**Hand-over after the visit to the seat maker**

They develop car seats and now wait weeks for time on an outside test track. They want their own crash sled: a platform on rails, sunk in the hall floor, that gives a seat and its dummy the acceleration of a crash while cameras ride along. Similar enquiries suggest that we would build four a year.

- **Payload:** from one seat to a trimmed body of 3,000 kg. Mounting area at least 3.1 x 1.3 m. Their fixtures need M12 threads, 90 apart across the track and 100 along it.
- **Pulse:** up to 25 m/s; peaks of 30 g fully laden and 60 g with one seat and dummy. It must repeat pulses within the corridors of UN R16 and R129. The dummy must sit undisturbed until the pulse begins.
- **Afterwards:** no more than 5 g while slowing down, and back at the start within 3 minutes. Ten shots a shift.
- **Filming:** two cameras a side, up to 9 kg each, good for 80 g. Lenses at least 1.7 m from the centre line; each camera must shift 1 m along the track. Lighting is part of the order.
- **Loading:** one person must be able to clear either side of the platform without taking cameras off.
- **Hall:** heated and dry. The pit is 31 m long, 3.0 m wide and 400 mm deep, on a concrete reaction mass of over 100 t that takes anchors. Floor beside the rails flush with the hall's, for trolleys. Ceiling 3.25 m above the floor. During a shot everything stays in a lane 6 m wide. The hall has 400 V, and a room next door for machinery.
- **Safety:** if the current fails at any moment, the sled must be held or brought to rest.
- **Price:** they have 1.5 million euros for the installed sled, without building work.

The designer's answer:

**What the pulse asks in force and energy**

I estimate the sled at 2,210 kg, its camera carriers at 400 and the moving part of the drive at 460. With a dummy that makes 3,150 kg, with full payload 6,070 kg. So 60 g needs 1.85 MN and 30 g laden needs 1.79 MN. The guides may take another 0.19 MN (four shoes x 170 kN x 0.28). Reaching 25 m/s laden takes 1.9 MJ (½ x 6,070 x 25²).

**Push from rest and hold back**

A sled that runs up and is then stopped shakes the dummy before the pulse, so this one starts from rest. A servo-hydraulic ram is the obvious drive, but 2.5 MN at 28 MPa needs 0.09 m² of piston, and at 25 m/s that swallows about 2,200 litres a second through fast valves. Instead, compressed air pushes with all its force and friction brakes take away what the pulse doesn't want. The valves then move pads by 2 mm.

**The air ram**

A bore of 360 at 25 MPa gives 2.54 MN. Behind the piston lie 276 litres, so the force falls to 2.0 MN after 500 mm and 1.2 MN after the full 2,000. The expansion yields about 3.4 MJ. The barrel's 40 mm wall sees 126 MPa at the bore (25 x (220² + 180²)/(220² − 180²)). The hollow rod, 200 by 25, carries 185 MPa.

The price decides how this is made. A 6 m bore honed to order, or a rod plated to order, would need special machines for four rams a year. So the barrel is cylinder tube bought honed, the rod is bought chromed, and we only saw, drill and tap them, grind their lead-ins and weld the cushion's oil tank to the barrel. Every bore and rod end that a seal enters has one, at 30°.

The cap bears on two flame-cut walls, 70 thick, over 362 mm of height: 2.54 MN / (2 x 70 x 362) is 50 MPa. The roots of their buttresses are rounded to 80 against fatigue. The ram only touches the sled. After 2,000 mm it meets a floating piston that drives oil through rows of holes and stops it within 250, with no valve to act.

**Brakes that also hold the charge**

A steel keel, 30 thick, hangs under the sled between four calipers. Four pistons of 125 at 31.5 MPa press each pad with 1.55 MN. Eight pads at a friction of 0.35 hold 4.3 MN, and the charged ram slips only below 0.21. As the sled leaves, the rear calipers lose the keel; at 2,000 mm two still hold 2.2 MN against 1.2. I leave out a launch latch, so friction alone holds the charge.

Twenty-two 30 mm dowels join keel and sled. Eleven would do for the held charge, at 231 kN each. But if the current fails just after the start, the full grip drags with 4.3 MN, and eleven would see 391 kN each. Twenty-two see 195 kN and press on the keel with 217 MPa. They fill their own holes, so they add no weight. The keel is quenched and tempered 42CrMo4, as sintered linings rub on its faces. A full shot heats its 230 kg by about 30 K.

Caliper halves are milled from quenched and tempered blocks. At 32 a year, patterns and pressure-tight castings would not pay.

**Stopping in the length that is left**

The pit leaves 14.2 m after the stroke. Five bought spring-applied brakes stand 3,000 apart; the keel is 3,470 long, so one always grips. They are shut before the shot, and the keel's tapered tip wedges them open. At full spring force they can take 3.6 MJ (2 x 320 kN x 0.35 over 15.9 m of keel past their middles), more than the 3.2 MJ that the ram can leave in a laden sled, but only while friction stays above 0.32, which the bench must show. Eased by oil to suit the payload, they stop a laden sled from 25 m/s with 4.0 g where two grip at once. A 30 kJ damper catches a creeping sled.

**A stiff, light platform**

The deck is 25 mm 6061 plate, 3,500 by 1,500. In steel it would weigh about 670 kg more, and the 60 g case would fail within the first 400 mm. Below it lies a welded S355 frame around one spine, 150 by 300 by 8. Alone, the spine would see 375 MPa where the thrust enters, above its yield; two 15 mm webs bring that to 168. Eighty-four dowels carry the thrust on into the deck, closer together at the ram's end.

Four shoes with phenolic liners hook under flat rails. Full thrust lifts each rear hook with about 170 kN, 6.6 MPa on the liner. The rails are plain bright bar, levelled after welding and bedded on poured resin. This spares us machining a 24 m bed.

**Cameras that ride along, and sides that open**

Cameras fixed in the hall would lose the seat within the stroke, so each side carries a tube, 130 by 8, on welded 6061 arms. A carrier weighs about 200 kg, too much for one person to lift, so it is a gate. Four 30 mm pins hold it. A leg folds down, a screw jack sets its wheel on the floor, three pins are pulled, and the gate swings 90° on the fourth. The mounts clamp anywhere along the tube. Seventeen 1.5 kW floodlights hang from the ceiling in tilting frames.

**Return drive**

A laden sled drags with 15.4 kN and the vented ram with about 4. On a sprocket radius of 101.5 that makes 1,970 N m; the bought gear motor gives 2,400. It turns a roller chain in a floor slot, and a dog on the sled drops in front of its pusher link.

**Lines and loss of current**

A cable trailed over 16 m at this speed would soon fail, so battery, recorder and radio ride on the sled. Oil, air and power for the track meet at one panel in the pit. Each caliper has its own accumulator and a valve that shuts it without current. The stop brakes close by springs, and the air vents.

**Making, building and servicing it**

At four a year nothing gets its own dies, moulds or patterns. Plates are cut to outline and drilled in jigs, long members are sawn from stock, and fitted parts are milled, with pocket corners run out for the cutter. Faces that must line up are finished after welding.

The bed is welded first and the rails aligned. Calipers and ram are built on the bench and lowered in; then come chain, pipes and covers. Sled, end damper with the floor over it, gates, seat rig and lights follow. Covers lift off over the brakes, and hooks and liners come off on the track.

**Check against the brief**

- Payload 3,000 kg: not shown yet. Its tilting moment at 30 g on hooks, rails and deck screws has to be worked out; then a ballast shot must prove it.
- Mounting area and threads: met, 3.5 x 1.5 m, M12 at 90 by 100.
- 25 m/s: met by calculation; the air gives 3.4 MJ against 1.9.
- 30 g laden and 60 g with a seat: to be worked out again with the heavier hooks and gates. On the masses estimated so far both are reached, with little to spare and only for about the first 400 mm of stroke.
- UN R16 and R129 pulses: to be tested.
- Undisturbed dummy: met, the sled starts from rest.
- Slowing below 5 g: 4.0 g by calculation, if the brake pressure is set to the payload. A quarter more friction breaks the limit, so the bench must first give the linings' spread. With the oil lost, a laden sled sees about 8 g, and one with a single seat about 17 g. Both miss the limit: unless the buyer exempts emergencies, the stop brakes' oil line needs an accumulator that keeps them eased.
- Back in 3 minutes: to be tested. The drive takes 153 s if the link must first run the whole 16.2 m out, but the ram must have vented before the sled pushes it home.
- Ten shots a shift: to be tested; each full charge takes about 69 m³ of free air.
- Cameras at 80 g: to be tested. I estimate 90 MPa in the gate welds, close to what welded 6061 bears.
- Lenses and shift: met, 1.98 m from the centre line with the cameras level, and at least 1 m each.
- Lighting: supplied; brightness to be tested.
- One-person loading: met in layout; effort to be tested.
- Pit: met, 30.98 m long and 2.98 wide, with flush floor plates; what wheel load these bear has to be worked out for the trolleys. The track's own floor would leave 40 mm open at each side and a metre at the far end. So a tube, 60 by 30, is welded along each edging, and three plates on six webs cover the end. They lift off over damper and idler.
- Open slots: missed. Those for keel, chain and shoes remain, so the hall is locked while sled or chain moves. Feet can drop into them between shots too: railings outside the lane and the swing of the gates must close off the track ahead of the sled and behind it, with a removable barrier across the track and a removable cover on the slots between it and the sled, each of which blocks the charge while it is in place. Around the ram and for 2 m behind it the pit lies open too, 640 wide, and the railings must take that in. Their run has to be worked out on the hall's plan, with its doors, the trolleys' way and room to draw the gate pins.
- Anchors: not shown. Full grip puts 135 kN on each of the calipers' 32 bolts; these, the ram's and the recoil of the reaction mass have to be worked out.
- 400 V and machinery room: lights and chain motor take 31 kW; compressor and oil pump have yet to be sized.
- Ceiling: met, 3.25 m; the light hangers are cut to it.
- Lane: met, 5.05 m with a camera turned fully outward.
- Loss of current: missed, and to be tested at every point of the stroke. All brakes then shut and the air vents, but full grip on a sled that has just started drags with 4.3 MN at a friction of 0.35, and with more if the linings grip harder, while hooks and rails are sized for the 2.54 MN of the held charge. Both have to be worked out for the highest friction that the linings show on the bench, and their added weight eats into the 60 g. The keel dowels bear a friction of up to 0.41, at 231 kN each; if the bench shows more, they must be worked out again too. With one seat aboard, that grip and the guides stop the sled at about 81 g ((4.3 − 2.0 + 0.19) MN / 3,150 kg). Just past the stroke, free of the ram, two calipers alone give about 83 g (2.2 MN / 2,690 kg). So gates and camera mounts, meant for 80, must be made stronger, for the same highest friction.
- Price: not costed; that must be done against the 1.5 million euros before release. Bought tube and rod, plain bar rails and work without dies or moulds serve it.

The weakest spots are the linings, at 25 MPa under full pressure (1.55 MN / (506 x 122)), and the lack of a latch. Both need bench tests before the first charge, and a charged ram must never meet a manned hall. So we supply a guard lock for each of the hall's doors, wired to the control cabinet. The locks block charge and chain until someone has searched the hall, confirmed on leaving that it is empty and shut the doors. They hold, even without current, until the ram has vented and sled and chain stand still. From inside the doors open by hand at any time, and that cuts the current.

The model that follows still lacks the stronger hooks, rails, gates and camera mounts, the railings with their barrier and slot cover, the guard locks with their cabinet and, unless the buyer exempts emergencies, the accumulator for the stop brakes. We can't release it for building until all of them are in.

design.py (build123d, millimetres) builds the pieces and their assembly, and ends with product, the parts list, where each made piece names the folder of its shop programs. Part 1 of 5:

FILE: design.py
"""Servo-braked catapult crash sled: track, air ram, brakes, sled, two camera gates, seat rig and lights."""

from contextlib import contextmanager
from functools import cache
from math import acos, atan2, cos, degrees, pi, radians, sin, tan

from build123d import *


X, Y, Z = Vector(1, 0, 0), Vector(0, 1, 0), Vector(0, 0, 1)
SIDES, SIDE_NAMES = (1, -1), {1: "right", -1: "left"}
EDGE_BREAK = 0.4  # on the cut plates that a hand meets

# Track. It stands in a pit: z = 0 is the concrete reaction mass.
FLOOR = 400  # hall floor above the foundation
TRACK_START, MODULE, BEAM_L, RUN_MODULES = -16400, 3000, 6000, 6  # the run-out stops the sled from 25 m/s at 2.3 g
MODULE_Y = [TRACK_START + k * MODULE for k in range(RUN_MODULES + 4)]
RUN_Y, HATCH_Y, RAIL_Y = MODULE_Y[:RUN_MODULES], MODULE_Y[RUN_MODULES], MODULE_Y[: RUN_MODULES + 2]
TIE_AT, TIE_T, TIE_HALF = (100, 1500, 2900), 20, 1460  # the ties are welded to steel strips cast into the foundation
COVER_T, COVER_GAP, LIFT_THREAD, LIFT_INSET, HAND_SLOT = 10, 2, 12, 400, (130, 35)  # for eye bolts and hands
TIE_H, TIE_Y = FLOOR - COVER_T, [m + y for m in MODULE_Y for y in TIE_AT]
FULL_TIES, HATCH_L, HATCH_LIP = 3 * RUN_MODULES + 2, TIE_AT[0] + TIE_AT[1], 290  # the ram bay's ties are halves; hatches cover the return drive
RAIL, RAIL_EDGE, RAIL_Z = dict(w=160, h=35), 635, 340
RAIL_TOP = RAIL_Z + RAIL["h"]
RAIL_BOLT_X, RAIL_BOLT_Y, RAIL_JACKS = 725, range(200, BEAM_L, 400), [(x, y) for x in (715, 780) for y in (80, 2000, 4000, 5920)]
RAIL_SEAT, RAIL_SEAT_X, CHOCK_T = dict(w=100, h=25), 750, 8
RAIL_BEAM, BEAM_X, BEAM_TOP = dict(w=120, h=200, wall=8, r=16), 755, RAIL_Z - CHOCK_T - RAIL_SEAT["h"]
LEDGE, LEDGE_X, LEDGE_SCREW = dict(w=50, h=50, wall=8, r=12), (840, 1315), 150
EDGING = dict(w=120, h=60, wall=5, r=8)
PIT_STRIP = dict(w=30, h=60, wall=3, r=4.5)  # it leaves 10 for what the pit's walls stray
END_COVER_L, END_WEB_L, END_WEB_X, END_LIFT_X = 326, 960, (460, 960, 1460), 710  # three covers close the pit's last metre
END_Y, END_COVER_Y = TRACK_START - 1.5 * END_COVER_L, (-END_COVER_L, 0, END_COVER_L)
FLOOR_PLATE_X = (710, 1338)
TRENCH_HALF, TRENCH_Z = 97, 110
TRENCH_BEAM, TRENCH_BEAM_L, TRENCH_BEAM_Y = dict(w=160, h=80, wall=10, r=15), 1620, -1510
SLOT_X, SLOT_Z = (190, 320), 320
SHOE_LANE_X, SHOE_LANE_Z = 555, 270
COVERS = {  # from x, to x, screws, thickness
    "wide": (-485, -TRENCH_HALF, (-440, -140), COVER_T),
    "narrow": (TRENCH_HALF, SLOT_X[0], (143,), 15),
    "chain": (TRENCH_HALF, SLOT_X[1] - 2, (143,), 15),
    "side": (SLOT_X[1], 475, (397,), COVER_T),
    "edge": (505, 548, (526,), 25),
}
SCALE_X, SCALE_BAR, SCALE_T, SCALE_GAP = 490, dict(w=20, h=25), 6, 2
TRACK_HEAD_AT, TRACK_HEAD_SCREW = (60, 1500), 26  # it reads a second scale under the sled, for the brakes' control loop
TIE_EARTH_AT = (-330, 240)  # x, z
PANEL_AT = (-150, 3330)  # where the lines from control cabinet, compressor and oil pump end
DUCTS = {"signal": (-270, 300, 60), "spare": (1040, 170, 200)}  # x, z, diameter
OIL_DUCT = (-540, -375), (45, 140)  # x, z
LEAD_IN = 30  # degrees, to ISO 7425, on each bore and rod that a seal must pass; the edge is polished round

# Brakes: four servo calipers under the sled, and five spring-applied brakes down the track, so that the keel is always in one
CALIPER_Y, STOP_BRAKE_Y = (2745, 2055, 1145, 455), [-2200 - k * MODULE for k in range(5)]
CALIPER_L, CALIPER_W, CALIPER_H = 610, 180, 300
THROAT_X, THROAT_Z = 22, 140
BRAKE_BORE, BRAKE_BORE_END, BRAKE_LEAD, BRAKE_Z, BRAKE_PITCH = 125, 100, 3, 220, 137
BRAKE_Y = [(k - 1.5) * BRAKE_PITCH for k in range(4)]
BRAKE_MPA, PAD_GAP = 31.5, 2
PAD_L, PAD_H, PAD_T, PAD_R, LINING_T = 540, 140, 20, 12, 8
LINING_SINK, LINING_END, LINING_RIM = 8, 14, 6  # its recess in the pad plate: depth, and the land at each end and side
LINING_PLAY, LINING_SLOT = 0.8, 0.6  # in the recess, and each way in its slots: it meets the recess's end before its screws
LINING_SCREWS, LINING_SCREW_SUNK = [(s * 200, e * 40) for s in SIDES for e in SIDES], 9.5
PAD_KEEPERS, KEEPER_L, KEEPER_THREAD, KEEPER_DEPTH = [(s * BRAKE_PITCH, -46) for s in SIDES], 345, 12, 11
PAD_SPRING, PAD_SPRING_L = dict(wire=9, outer=45, active_coils=14, free_length=208), 178  # 3 kN each
SPRING_SEAT, SPRING_SEAT_T = CALIPER_W - 3, 6
BRAKE_PISTON_L, BRAKE_SEAL = 54.5, (42, 6.3, 7.75)  # groove to ISO 7425-1: from the pad, width, depth under the bore
BRIDGE_Y, BRIDGE_Z, BRIDGE_BOLT = [24 + 48 * k for k in range(5)], 112, 30  # M30 x 2: ten of them carry 3.3 MN
GALLERY_X, GALLERY_Z, GALLERY_D, GALLERY_L, BLEEDER = 120, BRAKE_Z + 55, 20.5, 245, 10  # it runs along the top of the bores
PORT, PORT_FACE, SPOT_FACE = 22, 34, 1  # ports M22 x 1.5 to ISO 9974-1: they seal on a ground face or a spot face
BRAKE_BASE_T, BRAKE_BASE_X, BRAKE_BASE_L, THRUST_BAR, THRUST_BAR_L = 50, (-500, 310), 670, dict(w=60, h=65), 400
TONGUE_W, TONGUE_H, TONGUE_PLAY, TONGUE_LEAD = 58, 16, 0.1, 1  # the thrust bar's milled top, in the caliper's keyway
CALIPER_FEET, BRAKE_ANCHORS, ANCHOR_HOLE = [(157, -270), (157, 270)], [(s * 255, y) for s in SIDES for y in (-290, -200, 200, 290)], 38  # M36 foundation bolts
VALVE_X, VALVE_FEET, MANIFOLD_H, ACCUMULATOR_AT = -350, [(-110, -70), (110, 70)], 60, (-55, 0)
FAIL_SAFE_AT, CHECK_VALVE_AT = (55, 68, MANIFOLD_H), (130, -55, MANIFOLD_H / 2)
STOP_BRAKE_FORCE, STOP_PAD_TRAVEL = 320000, PAD_GAP + 1

# Air ram, behind the seat
RAM_Z, RAM_BORE, RAM_STROKE, RAM_MPA = 670, 360, 2000, 25
BARREL, BARREL_L, BARREL_LEAD = dict(d=440, wall=40), 6000, 8
ROD, ROD_LEAD, STOP_TUBE = dict(d=200, wall=25), 5, dict(d=120, wall=10)
RAM_END, RAM_END_T, RAM_SPIGOT, BARREL_SEAT = 460, 120, 35, 446
PISTON_L, PISTON_RECESS, PISTON_PLAY, BACK_UP_T = 140, 20, 0.15, 2
BAND_GROOVE, ROD_BAND_GROOVE = (20, 2.5), (20, 1.55)  # width, depth
PISTON_SEAL_GROOVE, ROD_SEAL_GROOVE, WIPER_GROOVE = (8.1, 12.25), (6.3, 7.55), (6.3, 4.4)  # seals to ISO 7425
PISTON_GROOVES = {"band": (35, *BAND_GROOVE), "seal": (93, *PISTON_SEAL_GROOVE)}  # from the front, width, depth
PISTON_SCREWS, SCREW_RING_T, HEAD_ROOM = 24, 6, 20  # they hold back the rod with 1.1 MN in the cushion
CUSHION_L, CUSHION_PISTON_L, BUFFER_D, BUFFER_L = 250, 330, 300, 400  # beyond the powered stroke; from 25 m/s it stops the ram with 2.3 MN
CUSHION_GROOVES = {"band": (260, *BAND_GROOVE), "seal": (298, *PISTON_SEAL_GROOVE)}
CUSHION_BORE_GROOVES = {"band": (20, *ROD_BAND_GROOVE), "seal": (298, *ROD_SEAL_GROOVE)}
ORIFICE, ORIFICE_ROWS, ORIFICE_STEP, VENT_ANGLES = 25, {35: 5, 80: 5, 125: 3, 170: 2, 215: 2}, 15, (-165, -110, -70, 70, 110, 165)  # rows: from the head, holes
TANK_W, TANK_L, TANK_TOP, TANK_T, TANK_LID_T, TANK_AT, TANK_PORTS = 270, 440, 480, 12, 29, 55, (330, 400)  # inside, from the barrel's axis and end
TANK_SIDE_T = 20  # the long sides hold the air that the oil squeezes
LID_D, LID_T, LID_PCD, LID_GROOVE = 270, 12, 246, (212, 6, 4)  # groove: inner diameter, width, depth
NOSE_D, NOSE_L, ROD_PCD, HEAD_SETBACK = 220, 60, 175, 430
BUSH_D, BUSH_L, BUSH_LEAD, BUSH_FLANGE, BUSH_FLANGE_T, BUSH_PCD, BUSH_SCREWS = 240, 110, 4, 290, 20, 266, 12
AIR_INLET = 65  # on top of each air valve, from its seat
TIE_ROD, TIE_ROD_AT, TIE_NUT_H, AIR_PORT_R, HOME_SWITCH_X = 36, 180, 31, 163, 168
WALL_T, WALL_X, BUTTRESS_L, LUG_L, LUG_TOP, SADDLE_T, SADDLE_SCREW_X = 70, 80, 1400, 420, 520, 30, 130
BUTTRESS_RELIEF_R, BUTTRESS_RELIEF_AT = 80, (-20, 50)  # rounds the root; its centre from that corner
LUG_RELIEF_L, LUG_RELIEF_DEPTH, LUG_RELIEF_R = 95, 40, (70, 20)  # radii: at the lug's root, under the saddle
SHIM_X, SHIM_W, SHIM_T, SHIM_SCREWS, SADDLE_PLAY = 95, 85, 10, [(124, -210), (124, -170)], 4  # shims and slots take up what barrel and bed stray in length
RAM_BASE_W, RAM_BASE_L, RAM_BASE_T, RAM_ANCHOR_PITCH, RAM_EARTH_AT, WALL_JOINT = 600, 4100, 25, 520, (-270, -1980), 1850

# Return drive: roller chain 20B to ISO 606
CHAIN_X, CHAIN_Z, CHAIN_PITCH, CHAIN_TEETH, CHAIN_SPAN = 255, 245, 31.75, 20, 625  # 1270 links
CHAIN_R, CHAIN_W, LINK_H, TOOTH_W, PUSHER_H = CHAIN_PITCH / (2 * sin(pi / CHAIN_TEETH)), 36, 26, 18, 37
DRIVE_Y, DRIVE_SHAFT, DRIVE_KEY, HUB_SCREW_X, HUB_D, HUB_L = 3320, 60, (18, 4), 22, 110, 80
IDLER_Y = DRIVE_Y - CHAIN_SPAN * CHAIN_PITCH
GEARBOX_X, GEARBOX_FEET, GEARBOX_FOOT_T = 410, [(x, y) for x in (-112, 112) for y in (-100, 100)], 27
PEDESTAL, PEDESTAL_L = dict(w=280, h=40), 380
IDLER_POST, IDLER_FOOT_T, GUIDE, GUIDE_SCREW_X = dict(w=80, h=80), 20, dict(w=100, h=12), 35
DAMPER_Y, DAMPER_Z, DAMPER_L, DAMPER_FEET = TRACK_START - 300, 290, 500, [(x, y) for x in (-45, 45) for y in (25, 325)]
DAMPER_BLOCK, DAMPER_BLOCK_L, DAMPER_BASE_T = dict(w=140, h=165), 350, 25

# Sled
DECK_L, DECK_W, DECK_T, DECK_TOP = 3500, 1500, 25, FLOOR + 440
GRID_X, GRID_Y, GRID_THREAD = 90, 100, 12
FRAME_TOP, FRAME_H, BOTTOM_T = DECK_TOP - DECK_T, 300, 15
FRAME_Z = FRAME_TOP - FRAME_H
BELLY = FRAME_Z - BOTTOM_T
SPINE, SIDE_BEAM, SIDE_X = dict(w=150, h=FRAME_H, wall=8, r=16), dict(w=100, h=FRAME_H, wall=6, r=12), 650
FRAME_IN, FRAME_OUT = SIDE_X - SIDE_BEAM["w"] / 2, SIDE_X + SIDE_BEAM["w"] / 2
FRONT_Y, FRONT_T, BACK_T, CORNER_T = 60, 15, 20, 12
BULKHEAD_Y, BULKHEAD_T, THRUST_WEB_T = (700, 1435, 2065, 2800), 8, 15
DECK_BAR, DECK_SCREW_Y = dict(w=30, h=20), range(200, 3300, 600)
DECK_DOWEL = 16  # the dowels pass the thrust from the spine to deck, payload and side beams
DECK_DOWEL_Y = [*range(500, 3000, 200), *(DECK_SCREW_Y[-1] + s * y for s in SIDES for y in range(75, 250, 50))]  # closer where the ram pushes
KERB, KERB_X, KERB_Y, KERB_SCREW_Y = dict(w=12, h=40), -741, 60, range(150, DECK_L, 650)
KERB_HOLE, KERB_WASHER_T = 8, 1.6  # wide holes under washers take up what the screws stray over its length
CLIP_X, CLIP_Z, CLIP_T, CLIP_WAY, DUCT_X = (-520, -345, -165, -35, 170, 270, 410), DECK_TOP - DECK_T / 2, 10, 6.25, -630
DECK_BAR_X = [s * x for s in SIDES for x in ((SPINE["w"] + DECK_BAR["w"]) / 2, FRAME_IN - DECK_BAR["w"] / 2)]
KEEL, KEEL_FRONT, KEEL_Z, KEEL_TAPER, KEEL_ANGLE = dict(w=30, h=290), 30, 200, 28, 6  # its ends taper by 3 a side, and wedge a stop brake open by 1
KEEL_CHEEK, CHEEK_SKIN, KEEL_BOLT_Z, KEEL_BOLT_Y = dict(w=40, h=80), 0.5, 452, range(195, 3300, 140)
KEEL_DOWEL, KEEL_DOWEL_Y = 30, range(265, 3300, 140)  # 22 of them take the servo brakes' full grip of 4.3 MN, 195 kN each
DOWEL_OVERSIZE = 0.04  # keel and deck dowels are pressed into both of their holes
THRUST_W, THRUST_T, THRUST_SCREWS = 400, 60, [(x, z) for x in (-150, 150) for z in (-100, 100)]
SHOE_X, SHOE_Y, SHOE_L, SHOE_LEG, SHOE_PAD_T = (563, 698), (250, 3250), 500, 624, 25
LINER_L, LINER_T, LINER_SINK, LINER_PLAY, HOOK_T, HOOK_TIP = 470, 10, 6, 0.5, 40, 690  # full thrust lifts each rear hook with 170 kN, 6.6 MPa
HOOK_SCREWS = [(606, y) for y in range(-190, 191, 76)]  # beside the rail, from the pit; their holes let a shoe be set by 0.75 either way
NOSE_Y, NOSE_PLATE, NOSE_CHEEK_X, NOSE_SCREW_Z = -140, (136, 485, 790), 48, (585, 672, 760)
RECORDER, RECORDER_L, RECORDER_AT, RECORDER_SKIN = dict(w=260, h=260, wall=10, r=4), 178, (-335, 660), 6
RECORDER_FEET, RECORDER_SCREW, RECORDER_BACK_X = [(x, z) for x in (-143, 143) for z in (-110, 110)], 123, (-255, 215)
SOCKET_Y, SOCKETS_RIGHT, SOCKETS_LEFT = -145, range(-105, 106, 30), (80, 50, -70)
BOARD_W, BOARD_T, SPACER_H = 170, 1.6, 20
BOARD_HOLES = [(a * 79, b * 79) for a in SIDES for b in SIDES] + [p for s in SIDES for p in ((s * 55, 0), (0, s * 48))]
HEADER_X, HEADERS, RADIO_HEADER = 72, {1: range(-63, 64, 18), -1: (50, 25, -40)}, (40, 72)
RADIO_AT, RADIO_SCREWS = (65, -95), (-45, 45)
CATCH_Y, CATCH_Z, CATCH_H, CATCH_W, CATCH_FRONT, CATCH_TRAVEL, DOG_D = -40, 520, 120, 100, 40, 60, 40
CATCH_SCREWS, CYLINDER_SCREW = [(x, z) for x in (-36, 36) for z in (20, 100)], 29
BATTERY_AT, HUB_AT, SWITCH_AT, BOX_SCREW = (140, 670), (450, 770), (-540, 738), {"battery": 125, "hub": 115, "switch": 44}
ACCELEROMETER_Z, HEAD_SCREW, HEAD_Y = (600, 640, 730), 32, 25

# Gates: each turns on its near pin and rolls on a wheel under its far end; three more pins lock it
PIN_X, PIN_D, PIN_SHANK, PIN_HEAD, ROOT_Y = 777, 30, 29.88, 40, (90, 1435, 2065, 3410)
ROOT_Z = FRAME_TOP - 160
ROOT_PAD_T, BRACKET_T, BRACKET_L, BRACKET_H, EAR_T, EAR_RAMP, RAMP_ANGLE = 20, 20, 145, 320, 30, 12, 30
EAR_PLAY = 2.5  # over each knuckle: room for what the welded gate strays
PIN_HEAD_H, PIN_TAPER, PIN_LEVER, PIN_LEVER_L = 25, (6, 18), 12, 180  # taper: a side, long
BRACKET_SCREWS, BUFFER_AT = [(y, z) for y in (-55, 55) for z in (-134, 134)], (55, 17)
ROOT_DOWEL, ROOT_DOWEL_Z = 20, (-75, 75)  # they take a bracket's shear; reamed through bracket and pad, behind the knuckle
BLOCK_T, BLOCK_H, ARM_REACH, BRACE_REACH = 56, 254, 93, 205
BLOCK_SCREWS, BLOCK_SINK = [(-18, 105), (-42, 75), (-18, -40), (-42, -70)], 8  # back from the block's end, z
LAP_DOWEL, LAP_DOWELS = 20, [(-30, 45), (-30, -10)]  # reamed with the gate pinned and standing on its wheel, so that the pins are free then
GATE_BUSH, GATE_BUSH_L, GATE_FLANGE, GATE_FLANGE_T = 38, 40, 52, 3
TANG_L, TANG_T, FOOT_T, FOOT_W, FOOT_Z, FOOT_GAP = 62, 25, 20, 80, (-92, 208), 1
ARM, GATE_TIE = dict(w=60, h=180, wall=8, r=10), dict(w=60, h=80, wall=4, r=6)  # at 80 g the welds see 90 MPa
ARM_ROOT_Z, ARM_TIP_Z, GATE_TIE_X, GATE_TIE_RISE = 737, 1620, 1390, 25
TUBE, TUBE_X, TUBE_Z, TUBE_Y, PLUG_T = dict(d=130, wall=8), 2115, 1680, 250, 10
TIP_W, TIP_L, TIP_Z, TIP_PLATE_T, TIP_SCREWS = 95, 180, (-175, 105), 8, [(-62, 85), (-75, -155), (-20, -155)]
DOWEL, DOWEL_L, DOWEL_END = 20, 32, 83  # one in each tip block holds the camera tube endways
CAP_R, CAP_L, CAP_SCREW_Z, CAP_SEAT, CAP_NECK, CAP_Y, SPLIT = 95, 50, 79, 35, 70, (-60, 60), 1
MOUNT_Y, MOUNT_L, SADDLE_W, CHEEK_T = (1190, 2070), 180, 112, 15
EAR_AT, EAR_R, CHEEK_SCREWS = (120, 215), 55, [(90, -60), (90, 0), (90, 60)]
SHELF_X, SHELF_Z, SHELF_W, SHELF_T, SHELF_RIM, CAMERA_SCREW = -45, -378, 150, 20, 4, (35, 50)
SHELF_SCREWS = range(-45, 46, 30)  # they make a stiff frame of shelf and cheeks
ARM_STRAPS, BRACE_STRAPS, TIE_STRAPS = {1: (110, 175, 350, 810), -1: (110, 290, 470)}, {1: (880, 1330), -1: (1000,)}, {1: (-450, -250), -1: (-50, 250, 450, 650)}
BRACE_CAMERA_AT, BRACE_BANDS, CAMERA_CABLE = 715, (115, 150), 6
LEG_AT, LEG_L, LEG_W, LEG_T, LEG_CLAMP, LEG_CLAMP_R, LEG_PIVOT, LEG_HOOK_AT = 1250, 750, 90, 20, 16, 70, 16, 590  # it folds away behind the far arm
JACK_AT, JACK_L, JACK_STROKE, JACK_SCREWS = 620, 450, 60, [(-35, -100), (35, -100)]  # it carries 1 kN

# Seat rig, on the deck's grid
POST_AT, POST_W, POST_TOP_W, POST_H, POST_D, POST_T, RIG_T = (-428, 1262), 220, 55, 1120, 120, 6, 16
POST_SCREWS, STAY_SCREWS = [(x, y) for x in (-495, -405) for y in (1450, 1550)], [(-405, 450), (-405, 550)]
STAY, STAY_X, STAY_FOOT_Y, STAY_TOP, RETRACTOR_AT, BELT_LOOP_Z = dict(w=45, h=45, wall=3, r=5), -420, 600, 775, (-45, 55), 860
SEAT_X, RUNNER_X, SEAT_FEET_Y = -55, (-135, 135), (1250, 1950)
ADAPTER, ADAPTER_SCREWS, RISER = (550, 350, -57, 1890), [(x, y) for x in (-225, 135) for y in (2050, 2150)], dict(w=80, h=80, wall=6, r=10)
RISER_CAP = dict(w=60, h=20)
NET_Y, NET_X, NET_H, NET_TUBE, NET_SCREWS = 3150, (-315, 495), 1105, dict(w=40, h=40, wall=3, r=5), [(0, -100), (0, 100), (0, 300)]
NET_STAY_X, NET_STAY_REACH = 45, 280  # a stay leans away behind each upright
LASHING_AT = [(s * 675, 2750) for s in SIDES]
WEB_W, WEB_T, WEB_X, WEB_Z = 50, 2, (-210, -65, 215, 400), (325, 505, 685, 865)

# Lights, hung from the ceiling
CEILING, LIGHT_X, LIGHT_Z, LIGHT_Y, HEAD_LIGHT_Y = FLOOR + 3250, 960, 2950, 2170, 4850
LIGHT_TILT, LIGHT_SWING, LIGHT_CLAMP_R, HANGER_T, PIVOT_D = 50, 25, 55, 10, 12
BANK_PIVOT, DISC_SPRING_H = (195, 5), 2  # a side bank turns about its centre of gravity
RIB_T, RIB_W, KNEE_PLATE = 8, 40, (36, 84, 4)
LAMP_L, LAMP_W, LAMP_PITCH, LAMP_TABS = 800, 230, 845, (-250, 330)
CARRIER, CARRIER_AT, GUARD, GUARD_AT = dict(w=60, h=60, wall=8, r=12), 172, dict(d=50, wall=3), (477, -58)
END_BAR_T, END_BAR_W, END_BAR_KNEE, BALLAST_L, HANDLE, HANDLE_L = 16, 80, 344, 330, dict(d=16), 260
LIGHT_BOX_BACK, LIGHT_BOX_H, GLAND_PITCH, LIGHT_EARTH_X = 120, 70, 40, 260

# What follows from these
PAD_BACK, ELBOW_Y = KEEL["w"] / 2 + PAD_GAP + LINING_T + PAD_T, CALIPER_L / 2 + 20
KEEL_L, SPINE_Y, SWITCH_FACE = DECK_L - KEEL_FRONT, FRONT_Y + FRONT_T, FRONT_Y - RECORDER_SKIN - 60
KEEL_TIP = KEEL["w"] / 2 - KEEL_TAPER * tan(radians(KEEL_ANGLE))
SLED_TRAVEL = KEEL_FRONT - DAMPER_Y - DAMPER_L
NOSE_FACE = DECK_L + THRUST_T
RAM_TRAVEL, BARREL_Y = RAM_STROKE + CUSHION_L, NOSE_FACE + HEAD_SETBACK + RAM_END_T
CUSHION_Y = BARREL_Y + RAM_SPIGOT + CUSHION_L
PISTON_Y = CUSHION_Y + CUSHION_PISTON_L + RAM_STROKE + BUFFER_L
CHAMBER_L = BARREL_Y + BARREL_L - RAM_SPIGOT - PISTON_Y - PISTON_L  # 276 l of air
ROD_L = PISTON_Y + PISTON_RECESS - NOSE_FACE - NOSE_L
RAM_L, CHARGE_PORT_Y = BARREL_L + 2 * RAM_END_T, BARREL_Y + BARREL_L + RAM_END_T - SPOT_FACE
LID_PORTS = [(0, BARREL_Y + TANK_AT + y, RAM_Z + TANK_TOP + TANK_LID_T) for y in TANK_PORTS]
RAM_BASE_Y = BARREL_Y - RAM_END_T - LUG_L - 50 + RAM_BASE_L / 2
WALL_TOP = RAM_Z - RAM_END / 2 - SADDLE_T
SHIM_H = LUG_TOP - WALL_TOP - SADDLE_T
SHIM_Y = (SHIM_H - RAM_END) / 2
BRACKET_X, LOCK_LIFT = FRAME_OUT + ROOT_PAD_T, BRACKET_H + 40
TUBE_L = DECK_L - 2 * TUBE_Y
ARM_ENDS = Vector(PIN_X + ARM_REACH + FOOT_GAP + FOOT_T, ROOT_Y[0], ARM_ROOT_Z), Vector(TUBE_X - TIP_W, TUBE_Y + 40, ARM_TIP_Z)
BRACE_PIN, BRACE_TIP = Vector(PIN_X, ROOT_Y[1], ARM_ROOT_Z), Vector(TUBE_X - TIP_W, TUBE_Y + 130, ARM_TIP_Z)
BRACE_TURN = degrees(atan2(BRACE_TIP.Y - BRACE_PIN.Y, BRACE_TIP.X - BRACE_PIN.X))  # seen from above, each brace points at its pin
BRACE_WAY = X.rotate(Axis.Z, BRACE_TURN)
BRACE_ENDS = BRACE_PIN + BRACE_WAY * (BRACE_REACH + FOOT_GAP + FOOT_T), BRACE_TIP
GATE_TIE_ON = BRACE_ENDS[0] + (BRACE_ENDS[1] - BRACE_ENDS[0]) * ((GATE_TIE_X - BRACE_ENDS[0].X) / (BRACE_ENDS[1].X - BRACE_ENDS[0].X))
RAM_FORCE = RAM_MPA * pi / 4 * RAM_BORE**2  # 2.54 MN; as the air expands, 2.0 at 500, 1.6 at 1000 and 1.2 at 2000
PAD_FORCE = BRAKE_MPA * len(BRAKE_Y) * pi / 4 * BRAKE_BORE**2  # 1.55 MN: eight pads hold 4.3 MN at a friction of 0.35, and the ram down to 0.21
ARM_WAY = (ARM_ENDS[1] - ARM_ENDS[0]).normalized()
LEG_SWING = round(degrees(acos(ARM_WAY.Z)), 1)
JACK_DOWN = round(ARM_ROOT_Z + LEG_AT * ARM_WAY.Z - JACK_AT - JACK_L - FLOOR)  # the wheel then stands on the hall's floor

CLEAR = {3: 3.4, 4: 4.5, 5: 5.5, 6: 6.6, 8: 9, 10: 11, 12: 13.5, 16: 17.5, 20: 22, 24: 26, 30: 32, 36: 38}
CAP_HEADS = {3: (5.5, 2.5), 4: (7, 3), 5: (8.5, 4), 6: (10, 5), 8: (13, 6), 10: (16, 8), 12: (18, 10), 16: (24, 14), 20: (30, 17), 24: (36, 19), 30: (45, 22)}  # ISO 4762: head, key

S235, S355, CRMO, BRONZE = "mild steel S235", "structural steel S355", "alloy steel 42CrMo4", "phosphor bronze"
ALU, HARD_ALU = "aluminium 6061-T6", "aluminium 7075-T6"
YELLOW, ORANGE, FLOOR_ORANGE, PALE, GREY, BLUE = "#d8900f paint", "#d06c10 paint", "#d57c42 paint", "#cfd2d2 paint", "#55585c paint", "#12389a paint"
BLACK, SILVER, ZINC = "#1a1a1c paint", "aluminium", "zinc steel"

PIECES, MAKERS = {}, {}


def made(name, material, finish, **more):
    """Lists a piece that the shop makes."""
    return listed(name, {"folder": name.lower().replace(" ", "_"), "material": material, "finish": finish, **more})


def bought(name, sold_as, finish, grams=None, **more):
    """Lists a part or unit that is bought."""
    return listed(name, {"bought": sold_as, "finish": finish, **({"grams": grams} if grams else {}), **more})


def listed(name, entry):
    def enter(maker):
        PIECES[name], MAKERS[name] = entry, cache(maker)
        return MAKERS[name]

    return enter


def thread(male, d, pitch, at, way, length):
    return {"male": male, "d": d, "pitch": pitch, "from": tuple(Vector(at)), "to": tuple(Vector(at) + way * length)}


# ---------------------------------------------------------------- features, used inside BuildPart

UPRIGHT = (Align.CENTER, Align.CENTER, Align.MIN)


def slab(xs, ys, zs, mode=Mode.ADD):
    """A block between two values on each axis."""
    with Locations((min(xs), min(ys), min(zs))):
        Box(*(abs(b - a) for a, b in (xs, ys, zs)), align=Align.MIN, mode=mode)


def boss(points, way, d, length, mode=Mode.ADD):
    with Locations(*[Plane(p, z_dir=way).location for p in points]):
        Cylinder(d / 2, length, align=UPRIGHT, mode=mode)


def drill(points, way, d, depth):
    boss(points, way, d, depth, Mode.SUBTRACT)


def counterbore(points, way, size, depth, sunk):
    """Clearance holes for socket cap screws whose heads bear `sunk` below the face."""
    drill(points, way, CLEAR[size], depth)
    drill(points, way, CAP_HEADS[size][0] + 2, sunk)


def slot(points, way, size, play, depth):
    """Clearance slots along y, in which each screw has `play` more each way."""
    with BuildSketch(*[Plane(p, x_dir=Y, z_dir=way) for p in points]) as slots:
        SlotCenterToCenter(2 * play, CLEAR[size])
    extrude(slots.sketch, depth, dir=way, mode=Mode.SUBTRACT)


def break_edges(plate, axis, openings=False):
    """Chamfers the rim of a cut plate on both faces, and if need be its openings."""
    faces = plate.faces().filter_by(axis).sort_by(axis)
    chamfer([edge for face in (faces[0], faces[-1]) for edge in (face if openings else face.outer_wire()).edges()], EDGE_BREAK)


def countersink(points, way, size, depth):
    """Clearance holes for ISO 10642 screws."""
    drill(points, way, CLEAR[size], depth)
    with Locations(*[Plane(p, z_dir=way).location for p in points]):
        Cone(1.12 * size, size / 2, 0.62 * size, align=UPRIGHT, mode=Mode.SUBTRACT)


def stock(size):
    """The section of a bar (w, h or d) or, with a wall, of a tube."""
    wall = size.get("wall")
    with BuildSketch() as section:
        if "d" in size:
            Circle(size["d"] / 2)
            if wall:
                Circle(size["d"] / 2 - wall, mode=Mode.SUBTRACT)
        elif wall:
            RectangleRounded(size["w"], size["h"], size["r"])
            if size["r"] > wall:
                RectangleRounded(size["w"] - 2 * wall, size["h"] - 2 * wall, size["r"] - wall, mode=Mode.SUBTRACT)
            else:
                Rectangle(size["w"] - 2 * wall, size["h"] - 2 * wall, mode=Mode.SUBTRACT)
        else:
            Rectangle(size["w"], size["h"])
    return section.sketch


def lying(size, start, end):
    """A length of stock along y."""
    extrude(Plane.XZ.offset(-start) * stock(size), end - start, dir=Y)


def turned(outline):
    """A body of revolution about z from (radius, z) corners."""
    with BuildSketch(Plane.XZ) as half:
        Polygon(*outline, align=None)
    revolve(half.sketch, Axis.Z)


def flare(length):
    """How much a lead-in of that length opens, a side."""
    return length * tan(radians(LEAD_IN))


def lead_in(points, way, d, length):
    with Locations(*[Plane(p, z_dir=way).location for p in points]):
        Cone(d / 2 + flare(length), d / 2, length, align=UPRIGHT, mode=Mode.SUBTRACT)


def grooved(r, face, grooves):
    """Corners of a wall at radius r with grooves (at, width, depth), whose depth counts from the face that it runs on."""
    s = 1 if r > face else -1
    return [p for at, wide, deep in grooves for p in ((r, at), (face + s * deep, at), (face + s * deep, at + wide), (r, at + wide))]


def hexagon(flats, height):
    with BuildSketch() as head:
        RegularPolygon(flats / 2, 6, major_radius=False)
    extrude(head.sketch, height)


def window(xs, ys, r=0, mode=Mode.SUBTRACT):
    """A rectangle of a sketch, between two values on each axis."""
    with Locations((sum(xs) / 2, sum(ys) / 2)):
        w, h = abs(xs[1] - xs[0]), abs(ys[1] - ys[0])
        RectangleRounded(w, h, r, mode=mode) if r else Rectangle(w, h, mode=mode)


def about(size):
    return -size / 2, size / 2


def ring(pcd, count=6):
    return [(pcd / 2 * cos(pi * k / count), pcd / 2 * sin(pi * k / count)) for k in range(1, 2 * count, 2)]


def corners(half):
    return [(a * half, b * half) for a in SIDES for b in SIDES]


def plain_pin(d, length):
    with BuildPart() as pin:
        boss([(0, 0, 0)], Z, d, length)
    return pin.part


def plain_ring(d, wall, height):
    with BuildPart() as hoop:
        extrude(stock(dict(d=d, wall=wall)), height)
    return hoop.part


# ---------------------------------------------------------------- track


def tie_outline():
    """The cross tie's face: seats for the long members, lanes for keel, chain and shoes, and ducts."""
    with BuildSketch() as face:
        window(about(2 * TIE_HALF), (0, TIE_H), mode=Mode.ADD)
        window(about(2 * TRENCH_HALF), (TRENCH_Z, TIE_H))
        window(SLOT_X, (SLOT_Z, TIE_H))
        strand = CHAIN_Z - CHAIN_R
        window((CHAIN_X - 40, CHAIN_X + 40), (strand - LINK_H / 2 - 5, strand + 35), 10)
        window((CHAIN_X - TOOTH_W / 2 - 4, CHAIN_X + TOOTH_W / 2 + 4), (strand - PUSHER_H - 15, strand), 5)  # lets the pusher go round
        window(*OIL_DUCT, 40)
        window((TRENCH_HALF, SLOT_X[0]), (FLOOR - COVERS["narrow"][3], TIE_H))
        window((SCALE_X - SCALE_BAR["w"] / 2 - 0.5, SCALE_X + SCALE_BAR["w"] / 2 + 0.5), (TIE_H - SCALE_BAR["h"], TIE_H))
        seat = RAIL_BEAM["w"] / 2 + 0.5
        for s in SIDES:
            window((s * (SCALE_X + SCALE_BAR["w"] / 2), s * SHOE_LANE_X), (FLOOR - COVERS["edge"][3], TIE_H))
            window((s * SHOE_LANE_X, s * BEAM_X), (SHOE_LANE_Z, TIE_H))
            window((s * (BEAM_X - seat), s * (BEAM_X + seat)), (BEAM_TOP - RAIL_BEAM["h"], TIE_H))
            window((s * BEAM_X, s * (LEDGE_X[0] + LEDGE["w"] / 2 + 0.5)), (RAIL_Z, TIE_H))
            window((s * (LEDGE_X[1] - LEDGE["w"] / 2 - 0.5), s * TIE_HALF), (RAIL_Z, TIE_H))
        for x, z, d in [*DUCTS.values(), (-DUCTS["spare"][0], *DUCTS["spare"][1:])]:
            with Locations((x, z)):
                Circle(d / 2, mode=Mode.SUBTRACT)
    return face.sketch


def cover_seats(*kinds):
    return [(x, 0, FLOOR - COVERS[kind][3]) for kind in kinds for x in COVERS[kind][2]]


@made("Cross tie", S235, GREY)
def make_cross_tie():
    with BuildPart() as tie:
        extrude(Plane.XZ * tie_outline(), TIE_T / 2, both=True)
        break_edges(tie, Axis.Y, openings=True)
        drill(cover_seats("wide", "narrow", "side", "edge") + [(-x, y, z) for x, y, z in cover_seats("edge")], -Z, 8, 22)
        drill([(CHAIN_X + GUIDE_SCREW_X, 0, SLOT_Z)], -Z, 8, 22)
        drill([(TRACK_HEAD_AT[0] + s * TRACK_HEAD_SCREW, 0, TRENCH_Z) for s in SIDES], -Z, 6, 16)
        drill([(TIE_EARTH_AT[0], -TIE_T / 2, TIE_EARTH_AT[1])], Y, 8, TIE_T)
    return tie.part


@made("Bay tie", S235, GREY)
def make_bay_tie():
    with BuildPart() as tie:
        extrude(Plane.XZ * tie_outline(), TIE_T / 2, both=True)
        slab((-TIE_HALF, SLOT_X[1]), about(TIE_T), (0, TIE_H), Mode.SUBTRACT)
        break_edges(tie, Axis.Y, openings=True)
        drill(cover_seats("side", "edge"), -Z, 8, 22)
    return tie.part


@made("Rail beam", S355, GREY)
def make_rail_beam():
    with BuildPart() as beam:
        lying(RAIL_BEAM, 0, BEAM_L)
    return beam.part


@made("Rail seat", S355, GREY)
def make_rail_seat():
    with BuildPart() as seat:
        lying(RAIL_SEAT, 0, BEAM_L)
        drill([(RAIL_BOLT_X - RAIL_SEAT_X, y, RAIL_SEAT["h"] / 2) for y in RAIL_BOLT_Y], -Z, 20, RAIL_SEAT["h"])
    return seat.part


@bought("Rail chock", "epoxy chocking resin, poured", "#3c4038 plastic", 7200, material="resin")
def make_rail_chock():
    """Fills whatever gap the welded bed leaves under the levelled rail."""
    with BuildPart() as chock:
        slab((-RAIL_SEAT["w"] / 2, RAIL_EDGE + RAIL["w"] - RAIL_SEAT_X), (0, BEAM_L), (0, CHOCK_T))
        drill([(RAIL_BOLT_X - RAIL_SEAT_X, y, 0) for y in RAIL_BOLT_Y], Z, CLEAR[20], CHOCK_T)
    return chock.part


RAIL_X = RAIL_EDGE + RAIL["w"] / 2


@made("Running rail", S355, "steel")
def make_running_rail():
    """Levelled on jacking screws and set to gauge within 0.3 once all welding is done, then chocked and bolted down."""
    with BuildPart() as rail:
        lying(RAIL, 0, BEAM_L)
        drill([(RAIL_BOLT_X - RAIL_X, y, RAIL["h"] / 2) for y in RAIL_BOLT_Y], -Z, CLEAR[20], RAIL["h"])
        drill([(x - RAIL_X, y, RAIL["h"] / 2) for x, y in RAIL_JACKS], -Z, 12, RAIL["h"])
    return rail.part


@made("Ledge", S235, GREY)
def make_ledge():
    with BuildPart() as ledge:
        lying(LEDGE, 0, BEAM_L)
        drill([(0, m + y, LEDGE["h"] / 2) for m in (0, MODULE) for y in (LEDGE_SCREW, MODULE - LEDGE_SCREW)], -Z, 8, LEDGE["wall"])
    return ledge.part


@made("Edging", S235, "#85888c paint")
def make_edging():
    with BuildPart() as edging:
        lying(EDGING, 0, BEAM_L)
    return edging.part


@made("Pit strip", S235, "#85888c paint")
def make_pit_strip():
    """Closes the gap to the pit's wall. Its weld lies in the groove between its round corner and the edging's."""
    with BuildPart() as strip:
        lying(PIT_STRIP, 0, BEAM_L)
    return strip.part


@made("End web", S235, GREY)
def make_end_web():
    """Stands beside damper and idler, welded down like the ties."""
    with BuildPart() as web:
        slab(about(TIE_T), about(END_WEB_L), (0, TIE_H))
        drill([(0, y, TIE_H) for y in END_COVER_Y], -Z, 8, 22)
    return web.part


@made("End cover", S235, FLOOR_ORANGE)
def make_end_cover():
    with BuildPart() as plate:
        slab(about(2 * (TIE_HALF + PIT_STRIP["w"])), about(END_COVER_L - COVER_GAP), (-COVER_T, 0))
        break_edges(plate, Axis.Z)
        countersink([(s * x, 0, 0) for s in SIDES for x in END_WEB_X], -Z, 8, COVER_T)
        drill([(s * END_LIFT_X, 0, 0) for s in SIDES], -Z, LIFT_THREAD, COVER_T)
    return plate.part


@made("Trench beam", S355, ORANGE)
def make_trench_beam():
    with BuildPart() as beam:
        lying(TRENCH_BEAM, 0, TRENCH_BEAM_L)
    return beam.part


def guide_screws(length):
    return [(GUIDE_SCREW_X, y, GUIDE["h"] / 2) for y in (TIE_AT[0], length - TIE_AT[0])]


def chain_guide(length):
    """Screwed to the ties, so that it comes off over a brake."""
    with BuildPart() as guide:
        lying(GUIDE, COVER_GAP / 2, length - COVER_GAP / 2)
        countersink(guide_screws(length), -Z, 8, GUIDE["h"])
    return guide.part


@made("Chain guide", S235, "#85888c paint")
def make_chain_guide():
    return chain_guide(MODULE)


@made("Short chain guide", S235, "#85888c paint")
def make_short_chain_guide():
    return chain_guide(HATCH_L)


@made("Scale bar", S235, GREY)
def make_scale_bar():
    with BuildPart() as bar:
        lying(SCALE_BAR, 0, BEAM_L)
    return bar.part


def cover_screws(xs, inset, length):
    return [(x, y, 0) for x in xs for y in about(length - 2 * inset)]


def cover(x0, x1, screws, thick, inset=TIE_AT[0], length=MODULE, lip=0):
    """A floor cover with tapped holes for eye bolts, or a hatch with hand slots. Its top is z = 0 and its middle the origin."""
    middle, end, sawn = (x0 + x1) / 2, (length - COVER_GAP) / 2, thick > 20  # the thickest is sawn from flat bar
    with BuildPart() as plate:
        with BuildSketch():
            window(about(x1 - x0), (-end, end + lip), 0 if sawn else 3, Mode.ADD)
            if length == HATCH_L:
                with Locations(*cover_screws([sum(screws) / len(screws) - middle], LIFT_INSET, length)):
                    SlotOverall(*HAND_SLOT, rotation=90, mode=Mode.SUBTRACT)
        extrude(amount=-thick)
        if not sawn:
            break_edges(plate, Axis.Z)
        countersink(cover_screws([x - middle for x in screws], inset, length), -Z, 8, thick)
        if length == MODULE:
            drill(cover_screws([0], LIFT_INSET, length), -Z, LIFT_THREAD, thick)
    return plate.part


@made("Floor plate", S235, FLOOR_ORANGE)
def make_floor_plate():
    return cover(*FLOOR_PLATE_X, LEDGE_X, COVER_T, LEDGE_SCREW)


@made("Wide cover", S235, PALE)
def make_wide_cover():
    return cover(*COVERS["wide"])


@made("Narrow cover", S235, PALE)
def make_narrow_cover():
    return cover(*COVERS["narrow"])


@made("Wide hatch", S235, PALE)
def make_wide_hatch():
    return cover(*COVERS["wide"], length=HATCH_L)


@made("Chain hatch", S235, PALE)
def make_chain_hatch():
    """Closes the chain's slot over the drive sprocket."""
    return cover(*COVERS["chain"], length=HATCH_L, lip=HATCH_LIP)


@made("Side cover", S235, PALE)
def make_side_cover():
    return cover(*COVERS["side"])


@made("Edge cover", S235, PALE)
def make_edge_cover():
    return cover(*COVERS["edge"])


@bought("Position scale", "magnetic scale in self-adhesive carrier, 3 m", "dark grey paint", 1100)
def make_position_scale():
    with BuildPart() as strip:
        Box(SCALE_BAR["w"], MODULE - COVER_GAP, SCALE_T, align=UPRIGHT)
    return strip.part


@bought("Track head", "magnetic reading head 24 V 50 mA, 1 micron, 40 m/s, on its post", YELLOW, 1400)
def make_track_head():
    with BuildPart() as head:
        slab(about(70), about(40), (0, 30))
        slab(about(20), about(40), (30, BELLY - SCALE_T - SCALE_GAP - TRENCH_Z))
        drill([(s * TRACK_HEAD_SCREW, 0, 0) for s in SIDES], Z, CLEAR[6], 30)
    return head.part


DAMPER_SEAT = DAMPER_BASE_T + DAMPER_BLOCK["h"]


@made("Damper base", S355, GREY)
def make_damper_base():
    with BuildPart() as base:
        with BuildSketch():
            RectangleRounded(380, DAMPER_BLOCK_L + 30, 10)
            with GridLocations(280, 280, 2, 2):
                Circle(ANCHOR_HOLE / 2, mode=Mode.SUBTRACT)
        extrude(amount=DAMPER_BASE_T)
    return base.part


@made("Damper block", S355, GREY)
def make_damper_block():
    with BuildPart() as block:
        lying(DAMPER_BLOCK, 0, DAMPER_BLOCK_L)
        drill([(x, y, DAMPER_BLOCK["h"] / 2) for x, y in DAMPER_FEET], -Z, 20, 42)
    return block.part


@bought("End damper", "hydraulic shock absorber, 120 stroke, 30 kJ, foot mounted", YELLOW, 36000)
def make_end_damper():
    """It takes the sled at up to 3 m/s, if the stop brakes have left so much."""
    foot = DAMPER_SEAT - DAMPER_Z
    with BuildPart() as damper:
        boss([(0, 50, 0)], Y, 140, 250)
        boss([(0, 300, 0)], Y, 50, DAMPER_L - 330)
        boss([(0, DAMPER_L - 30, 0)], Y, 90, 30)
        slab(about(DAMPER_BLOCK["w"]), (0, DAMPER_BLOCK_L), (foot, foot + 20))
        slab(about(90), (50, 300), (foot, -40))
        drill([(x, y, foot) for x, y in DAMPER_FEET], Z, CLEAR[20], 20)
    return damper.part


@bought("Service panel", "mains supply inlet and terminal box 400 V, with fuses, earth bar, 24 V power supply, cable glands and couplings for oil and air", "light grey paint", 14000)
def make_service_panel():
    with BuildPart() as panel:
        slab(about(220), about(300), (0, 260))
        fillet(panel.edges().filter_by(Axis.Z), 10)
        boss([(-110, y, z) for y in (-90, 0, 90) for z in (45, 100)], -X, 40, 35)
    return panel.part


# ---------------------------------------------------------------- brakes


KEY_SEAT = TONGUE_W, THRUST_BAR["h"] - BRAKE_BASE_T + 0.5  # in the caliper: width, depth


@made("Brake base", S355, GREY)
def make_brake_base():
    with BuildPart() as base:
        with BuildSketch():
            window(BRAKE_BASE_X, about(BRAKE_BASE_L), 10, Mode.ADD)
            window(about(THRUST_BAR_L + 2), (-THRUST_BAR["w"] / 2, THRUST_BAR["w"] / 2 + 2))
            with Locations(*BRAKE_ANCHORS):
                Circle(ANCHOR_HOLE / 2, mode=Mode.SUBTRACT)
        extrude(amount=BRAKE_BASE_T)
        drill([(s * x, y, 0) for s in SIDES for x, y in CALIPER_FEET], Z, 24, BRAKE_BASE_T)
        drill([(VALVE_X + x, y, 0) for x, y in VALVE_FEET], Z, 12, BRAKE_BASE_T)
    return base.part


@made("Thrust bar", S355, GREY)
def make_thrust_bar():
    """A key that is let into the base, welded from below and dressed flush. Its tongue stands in the caliper, and takes the drag of 1.1 MN."""
    top = THRUST_BAR["h"] / 2
    with BuildPart() as bar:
        lying(THRUST_BAR, *about(THRUST_BAR_L))
        for s in SIDES:
            slab((s * (TONGUE_W - TONGUE_PLAY) / 2, s * THRUST_BAR["w"]), about(THRUST_BAR_L), (top - TONGUE_H, top), Mode.SUBTRACT)
        chamfer(bar.edges().filter_by(Axis.Y).group_by(Axis.Z)[-1], TONGUE_LEAD)
    return bar.part


BLEEDER_AT = [(GALLERY_X, y, CALIPER_H) for y in BRAKE_Y[1:3]]


@made("Caliper half", CRMO, "blackened steel")
def make_caliper_half():
    """Two halves face each other at x = 0: each one's five bridge bolts enter the other's tapped holes."""
    with BuildPart() as half:
        slab((0, CALIPER_W), about(CALIPER_L), (0, CALIPER_H))
        slab((0, THROAT_X), about(CALIPER_L), (THROAT_Z, CALIPER_H), Mode.SUBTRACT)
        slab((0, CALIPER_W), about(KEY_SEAT[0]), (0, KEY_SEAT[1]), Mode.SUBTRACT)
        with BuildSketch(Plane.YZ):  # the pocket's ends take the pad's drag, at 300 MPa
            with Locations((0, BRAKE_Z)):
                RectangleRounded(PAD_L + 1, PAD_H + 1, PAD_R)
        extrude(amount=PAD_BACK, mode=Mode.SUBTRACT)
        bores = [(PAD_BACK, y, BRAKE_Z) for y in BRAKE_Y]
        drill(bores, X, BRAKE_BORE, BRAKE_BORE_END - PAD_BACK)
        lead_in(bores, X, BRAKE_BORE, BRAKE_LEAD)
        drill([(BRAKE_BORE_END, y, GALLERY_Z) for y in BRAKE_Y], X, 12.5, GALLERY_X - BRAKE_BORE_END)
        for s in SIDES:
            mouth = [(GALLERY_X, s * CALIPER_L / 2, GALLERY_Z)]
            for d, depth in ((GALLERY_D, GALLERY_L), (PORT, 22)):
                drill(mouth, Y * -s, d, depth)
        drill(BLEEDER_AT, -Z, BLEEDER, CALIPER_H - GALLERY_Z)
        drill([(0, y, BRIDGE_Z) for y in BRIDGE_Y], X, CLEAR[BRIDGE_BOLT], CALIPER_W)
        drill([(0, -y, BRIDGE_Z) for y in BRIDGE_Y], X, BRIDGE_BOLT, 84)
        drill([(0, -y, BRIDGE_Z) for y in BRIDGE_Y], X, 8.5, CALIPER_W)  # vents
        drill([(0, y, BRAKE_Z + z) for y, z in PAD_KEEPERS], X, 15, CALIPER_W)
        drill([(SPRING_SEAT, y, BRAKE_Z + z) for y, z in PAD_KEEPERS], X, PAD_SPRING["outer"] + 2, CALIPER_W)
        drill([(x, y, 0) for x, y in CALIPER_FEET], Z, CLEAR[24], CALIPER_H)
    return half.part


def lining_outline(play=0):
    with BuildSketch(Plane.YZ) as face:
        RectangleRounded(PAD_L - 2 * LINING_END + play, PAD_H - 2 * LINING_RIM + play, PAD_R)
    return face.sketch


@made("Pad plate", CRMO, "blackened steel")
def make_pad_plate():
    """With no keel between them, two pads meet after 17, or 21 when worn out: the springs have 25 to give, and the seals stay in their bores."""
    with BuildPart() as plate:
        with BuildSketch(Plane.YZ):
            RectangleRounded(PAD_L, PAD_H, PAD_R)
        extrude(amount=-PAD_T)
        extrude(Pos(-PAD_T, 0, 0) * lining_outline(LINING_PLAY), LINING_SINK, dir=X, mode=Mode.SUBTRACT)  # its ends take the drag
        drill([(0, y, z) for y, z in LINING_SCREWS], -X, 6, PAD_T)
        drill([(0, y, z) for y, z in PAD_KEEPERS], -X, KEEPER_THREAD, PAD_T)
    return plate.part


@bought("Pad keeper", f"ROD M{KEEPER_THREAD}x{KEEPER_L}", "blackened steel")
def make_pad_keeper():
    with BuildPart() as stud:
        boss([(0, 0, 0)], -Z, KEEPER_THREAD, KEEPER_L)
    return stud.part


@bought("Keeper nut", f"ISO7040 M{KEEPER_THREAD}", ZINC)
def make_keeper_nut():
    with BuildPart() as nut:
        hexagon(18, 10.8)
        boss([(0, 0, 0)], Z, 16, 14.4)
        drill([(0, 0, 0)], Z, KEEPER_THREAD, 14.4)
    return nut.part


@made("Pad spring", "spring steel", "steel")
def make_pad_spring():
    """Draws the pad back by its keeper, and the pad pushes the pistons home."""
    return plain_ring(PAD_SPRING["outer"], PAD_SPRING["wire"], PAD_SPRING_L)

@made("Spring seat", "free-cutting steel 11SMnPb30", ZINC)
def make_spring_seat():
    r, bore = PAD_SPRING["outer"] / 2, CLEAR[KEEPER_THREAD] / 2
    pilot = r - PAD_SPRING["wire"] - 0.5
    with BuildPart() as seat:
        turned([(bore, -15), (pilot - 1, -15), (pilot, -14), (pilot, 0), (r, 0), (r, SPRING_SEAT_T), (bore, SPRING_SEAT_T)])
    return seat.part


@bought("Brake lining", "sintered metal friction lining on a steel carrier 512 x 128 x 16, 900 C", "#6e5238 paint", 7400, material="sintered bronze")
def make_brake_lining():
    with BuildPart() as lining:
        extrude(Pos(LINING_SINK, 0, 0) * lining_outline(), LINING_T + LINING_SINK, dir=-X)
        chamfer(lining.edges().group_by(Axis.X)[0], 3)  # leads the keel in
        holes = [(-LINING_T, y, z) for y, z in LINING_SCREWS]
        slot(holes, X, 6, LINING_SLOT, LINING_T + LINING_SINK)
        drill(holes, X, CAP_HEADS[6][0] + 2, LINING_SCREW_SUNK)
    return lining.part


@made("Brake piston", HARD_ALU, SILVER)
def make_brake_piston():
    """Floats in its bore behind the pad."""
    r = BRAKE_BORE / 2 - 0.05
    with BuildPart() as piston:
        turned([(0, 0), (r - 1, 0), (r, 1), *grooved(r, BRAKE_BORE / 2, [BRAKE_SEAL]), (r, BRAKE_PISTON_L - 1), (r - 1, BRAKE_PISTON_L), (0, BRAKE_PISTON_L)])
    return piston.part


RING_PLAY = 0.1  # at each side of a seal or band in its groove
CAPPED = "rubber NBR with a PTFE cap"


def piston_ring(bore, wide, deep):
    return plain_ring(bore, deep, wide - 2 * RING_PLAY)


def rod_ring(wide, deep):
    return piston_ring(ROD["d"] + 2 * deep, wide, deep)


ENERGISERS, ENERGISER_SQUEEZE = {6.3: 5.33, 8.1: 7}, 0.2  # the O-ring's cord for each width of groove


def capped_seal(face, wide, deep, rod=False):
    """A PTFE ring runs on the diameter `face`; an O-ring behind it is squeezed against the groove's floor."""
    cord, s, width = ENERGISERS[wide], 1 if rod else -1, wide - 2 * RING_PLAY
    centre = deep - cord * (0.5 - ENERGISER_SQUEEZE)
    with BuildPart() as seal:
        with BuildSketch(Plane.XZ) as section:
            window(sorted((face / 2, face / 2 + s * (centre - cord / 2 + 0.2))), (0, width), mode=Mode.ADD)
            with Locations((face / 2 + s * centre, width / 2)):
                Circle(cord / 2)
        revolve(section.sketch, Axis.Z)
    return seal.part


def o_ring(bore, cord):
    """All are of 90 Shore A."""
    with BuildPart() as seal:
        Torus((bore + cord) / 2, cord / 2)
    return seal.part


@bought("Brake seal", "PTFE glide ring piston seal 125 x 109.5 x 6.3 with its rubber energiser, 60 MPa", "#6b5a3a plastic", 40, material=CAPPED)
def make_brake_seal():
    return capped_seal(BRAKE_BORE, *BRAKE_SEAL[1:])


@bought("Bleed screw", "bleed screw M10x1 with bonded seal, 40 MPa", ZINC, 25, threads=[thread(True, BLEEDER, 1, (0, 0, 0), -Z, 10)])
def make_bleed_screw():
    with BuildPart() as screw:
        hexagon(17, 12)
        boss([(0, 0, -10)], Z, BLEEDER, 32)
    return screw.part


@bought("Hose elbow", "hydraulic banjo elbow M22x1.5 with soft seal to ISO 9974-2, 40 MPa", ZINC, 180, threads=[thread(True, PORT, 1.5, (0, 0, 0), -Z, 14)])
def make_hose_elbow():
    with BuildPart() as elbow:
        hexagon(27, 32)
        boss([(0, 0, 0)], -Z, PORT, 14)
        boss([(0, 0, 20)], X, 18, 30)
        drill([(0, 0, -14)], Z, 12, 40)
        drill([(0, 0, 20)], X, 11, 30)
    return elbow.part


MANIFOLD_PORTS = [((*ACCUMULATOR_AT, MANIFOLD_H), -Z), (FAIL_SAFE_AT, -Z), (CHECK_VALVE_AT, -X)]


@bought("Servo valve", "servo valve 35 MPa 500 l/min 250 Hz, 24 V 2 A drive built in, on manifold with pressure sensor", BLUE, 26000, threads=[thread(False, PORT, 1.5, at, way, 20) for at, way in MANIFOLD_PORTS])
def make_servo_valve():
    with BuildPart() as valve:
        slab(about(260), about(180), (0, MANIFOLD_H))
        slab((35, 125), (-80, 45), (MANIFOLD_H, MANIFOLD_H + 80))
        slab((45, 115), (-65, 30), (MANIFOLD_H + 80, MANIFOLD_H + 140))
        drill([(x, y, 0) for x, y in VALVE_FEET], Z, CLEAR[12], MANIFOLD_H)
        for at, way in MANIFOLD_PORTS:
            drill([at], way, PORT, 20)
    return valve.part


@bought("Check valve", "cartridge check valve M22x1.5, 35 MPa", ZINC, 120, threads=[thread(True, PORT, 1.5, (0, 0, 0), -Z, 14)])
def make_check_valve():
    """In the manifold's inlet: the accumulator stays charged if a hose bursts."""
    with BuildPart() as valve:
        hexagon(27, 12)
        boss([(0, 0, 0)], -Z, PORT, 14)
    return valve.part


@bought("Fail-safe valve", "leak-free 3/2 poppet cartridge M22x1.5, 35 MPa, spring return, solenoid 24 V 1 A", BLACK, 450, threads=[thread(True, PORT, 1.5, (0, 0, 0), -Z, 14)])
def make_fail_safe_valve():
    """Without current it shuts off the servo valve and opens the accumulator to the caliper, which then holds until the ram is vented."""
    with BuildPart() as valve:
        hexagon(27, 14)
        boss([(0, 0, 14)], Z, 36, 56)
        boss([(0, 0, 0)], -Z, PORT, 14)
    return valve.part


@bought("Accumulator", "diaphragm accumulator 2 l, 35 MPa", BLACK, 9000, threads=[thread(True, PORT, 1.5, (0, 0, 0), -Z, 14)])
def make_accumulator():
    with BuildPart() as vessel:
        boss([(0, 0, 25)], Z, 150, 190)
        fillet(vessel.edges().filter_by(GeomType.CIRCLE), 60)
        boss([(0, 0, 0)], Z, 40, 235)
        boss([(0, 0, 0)], -Z, PORT, 14)
    return vessel.part


STOP_BRAKE = "rail brake 320 kN, applied by disc springs and released by a hydraulic cylinder each side, with sintered pads and pad stops"
STOP_PAD_Z = BRAKE_BASE_T + BRAKE_Z


@bought("Stop brake", STOP_BRAKE, "dark grey paint", 330000)
def make_stop_brake():
    """Eased by a set oil pressure to suit the payload. With the oil lost, the five take 3.2 MJ, all that the ram can give."""
    with BuildPart() as body:
        slab(about(360), about(700), (0, 40))
        slab(about(300), about(440), (0, 355))
        fillet(body.edges().filter_by(Axis.Y).group_by(Axis.Z)[-1], 40)
        slab(about(2 * PAD_BACK), about(440), (180, 355), Mode.SUBTRACT)
        drill([(a * 130, b * 290, 0) for a, b in corners(1)], Z, ANCHOR_HOLE, 40)
        for s in SIDES:
            drill([(s * PAD_BACK, 0, STOP_PAD_Z)], X * s, 80.1, 30)
            drill([(s * (PAD_BACK + 30 - STOP_PAD_TRAVEL), 0, STOP_PAD_Z)], X * s, 110.1, 20 + STOP_PAD_TRAVEL)
    return body.part


@bought("Stop pad", STOP_BRAKE, "#6e5238 paint", 14000)
def make_stop_pad():
    with BuildPart() as pad:
        slab((-PAD_T - LINING_T, 0), about(400), about(130))
        chamfer(pad.edges().filter_by(Axis.Z).group_by(Axis.X)[0], 5)
        boss([(0, 0, 0)], X, 80, 30)
        boss([(30, 0, 0)], X, 110, 20)
    return pad.part
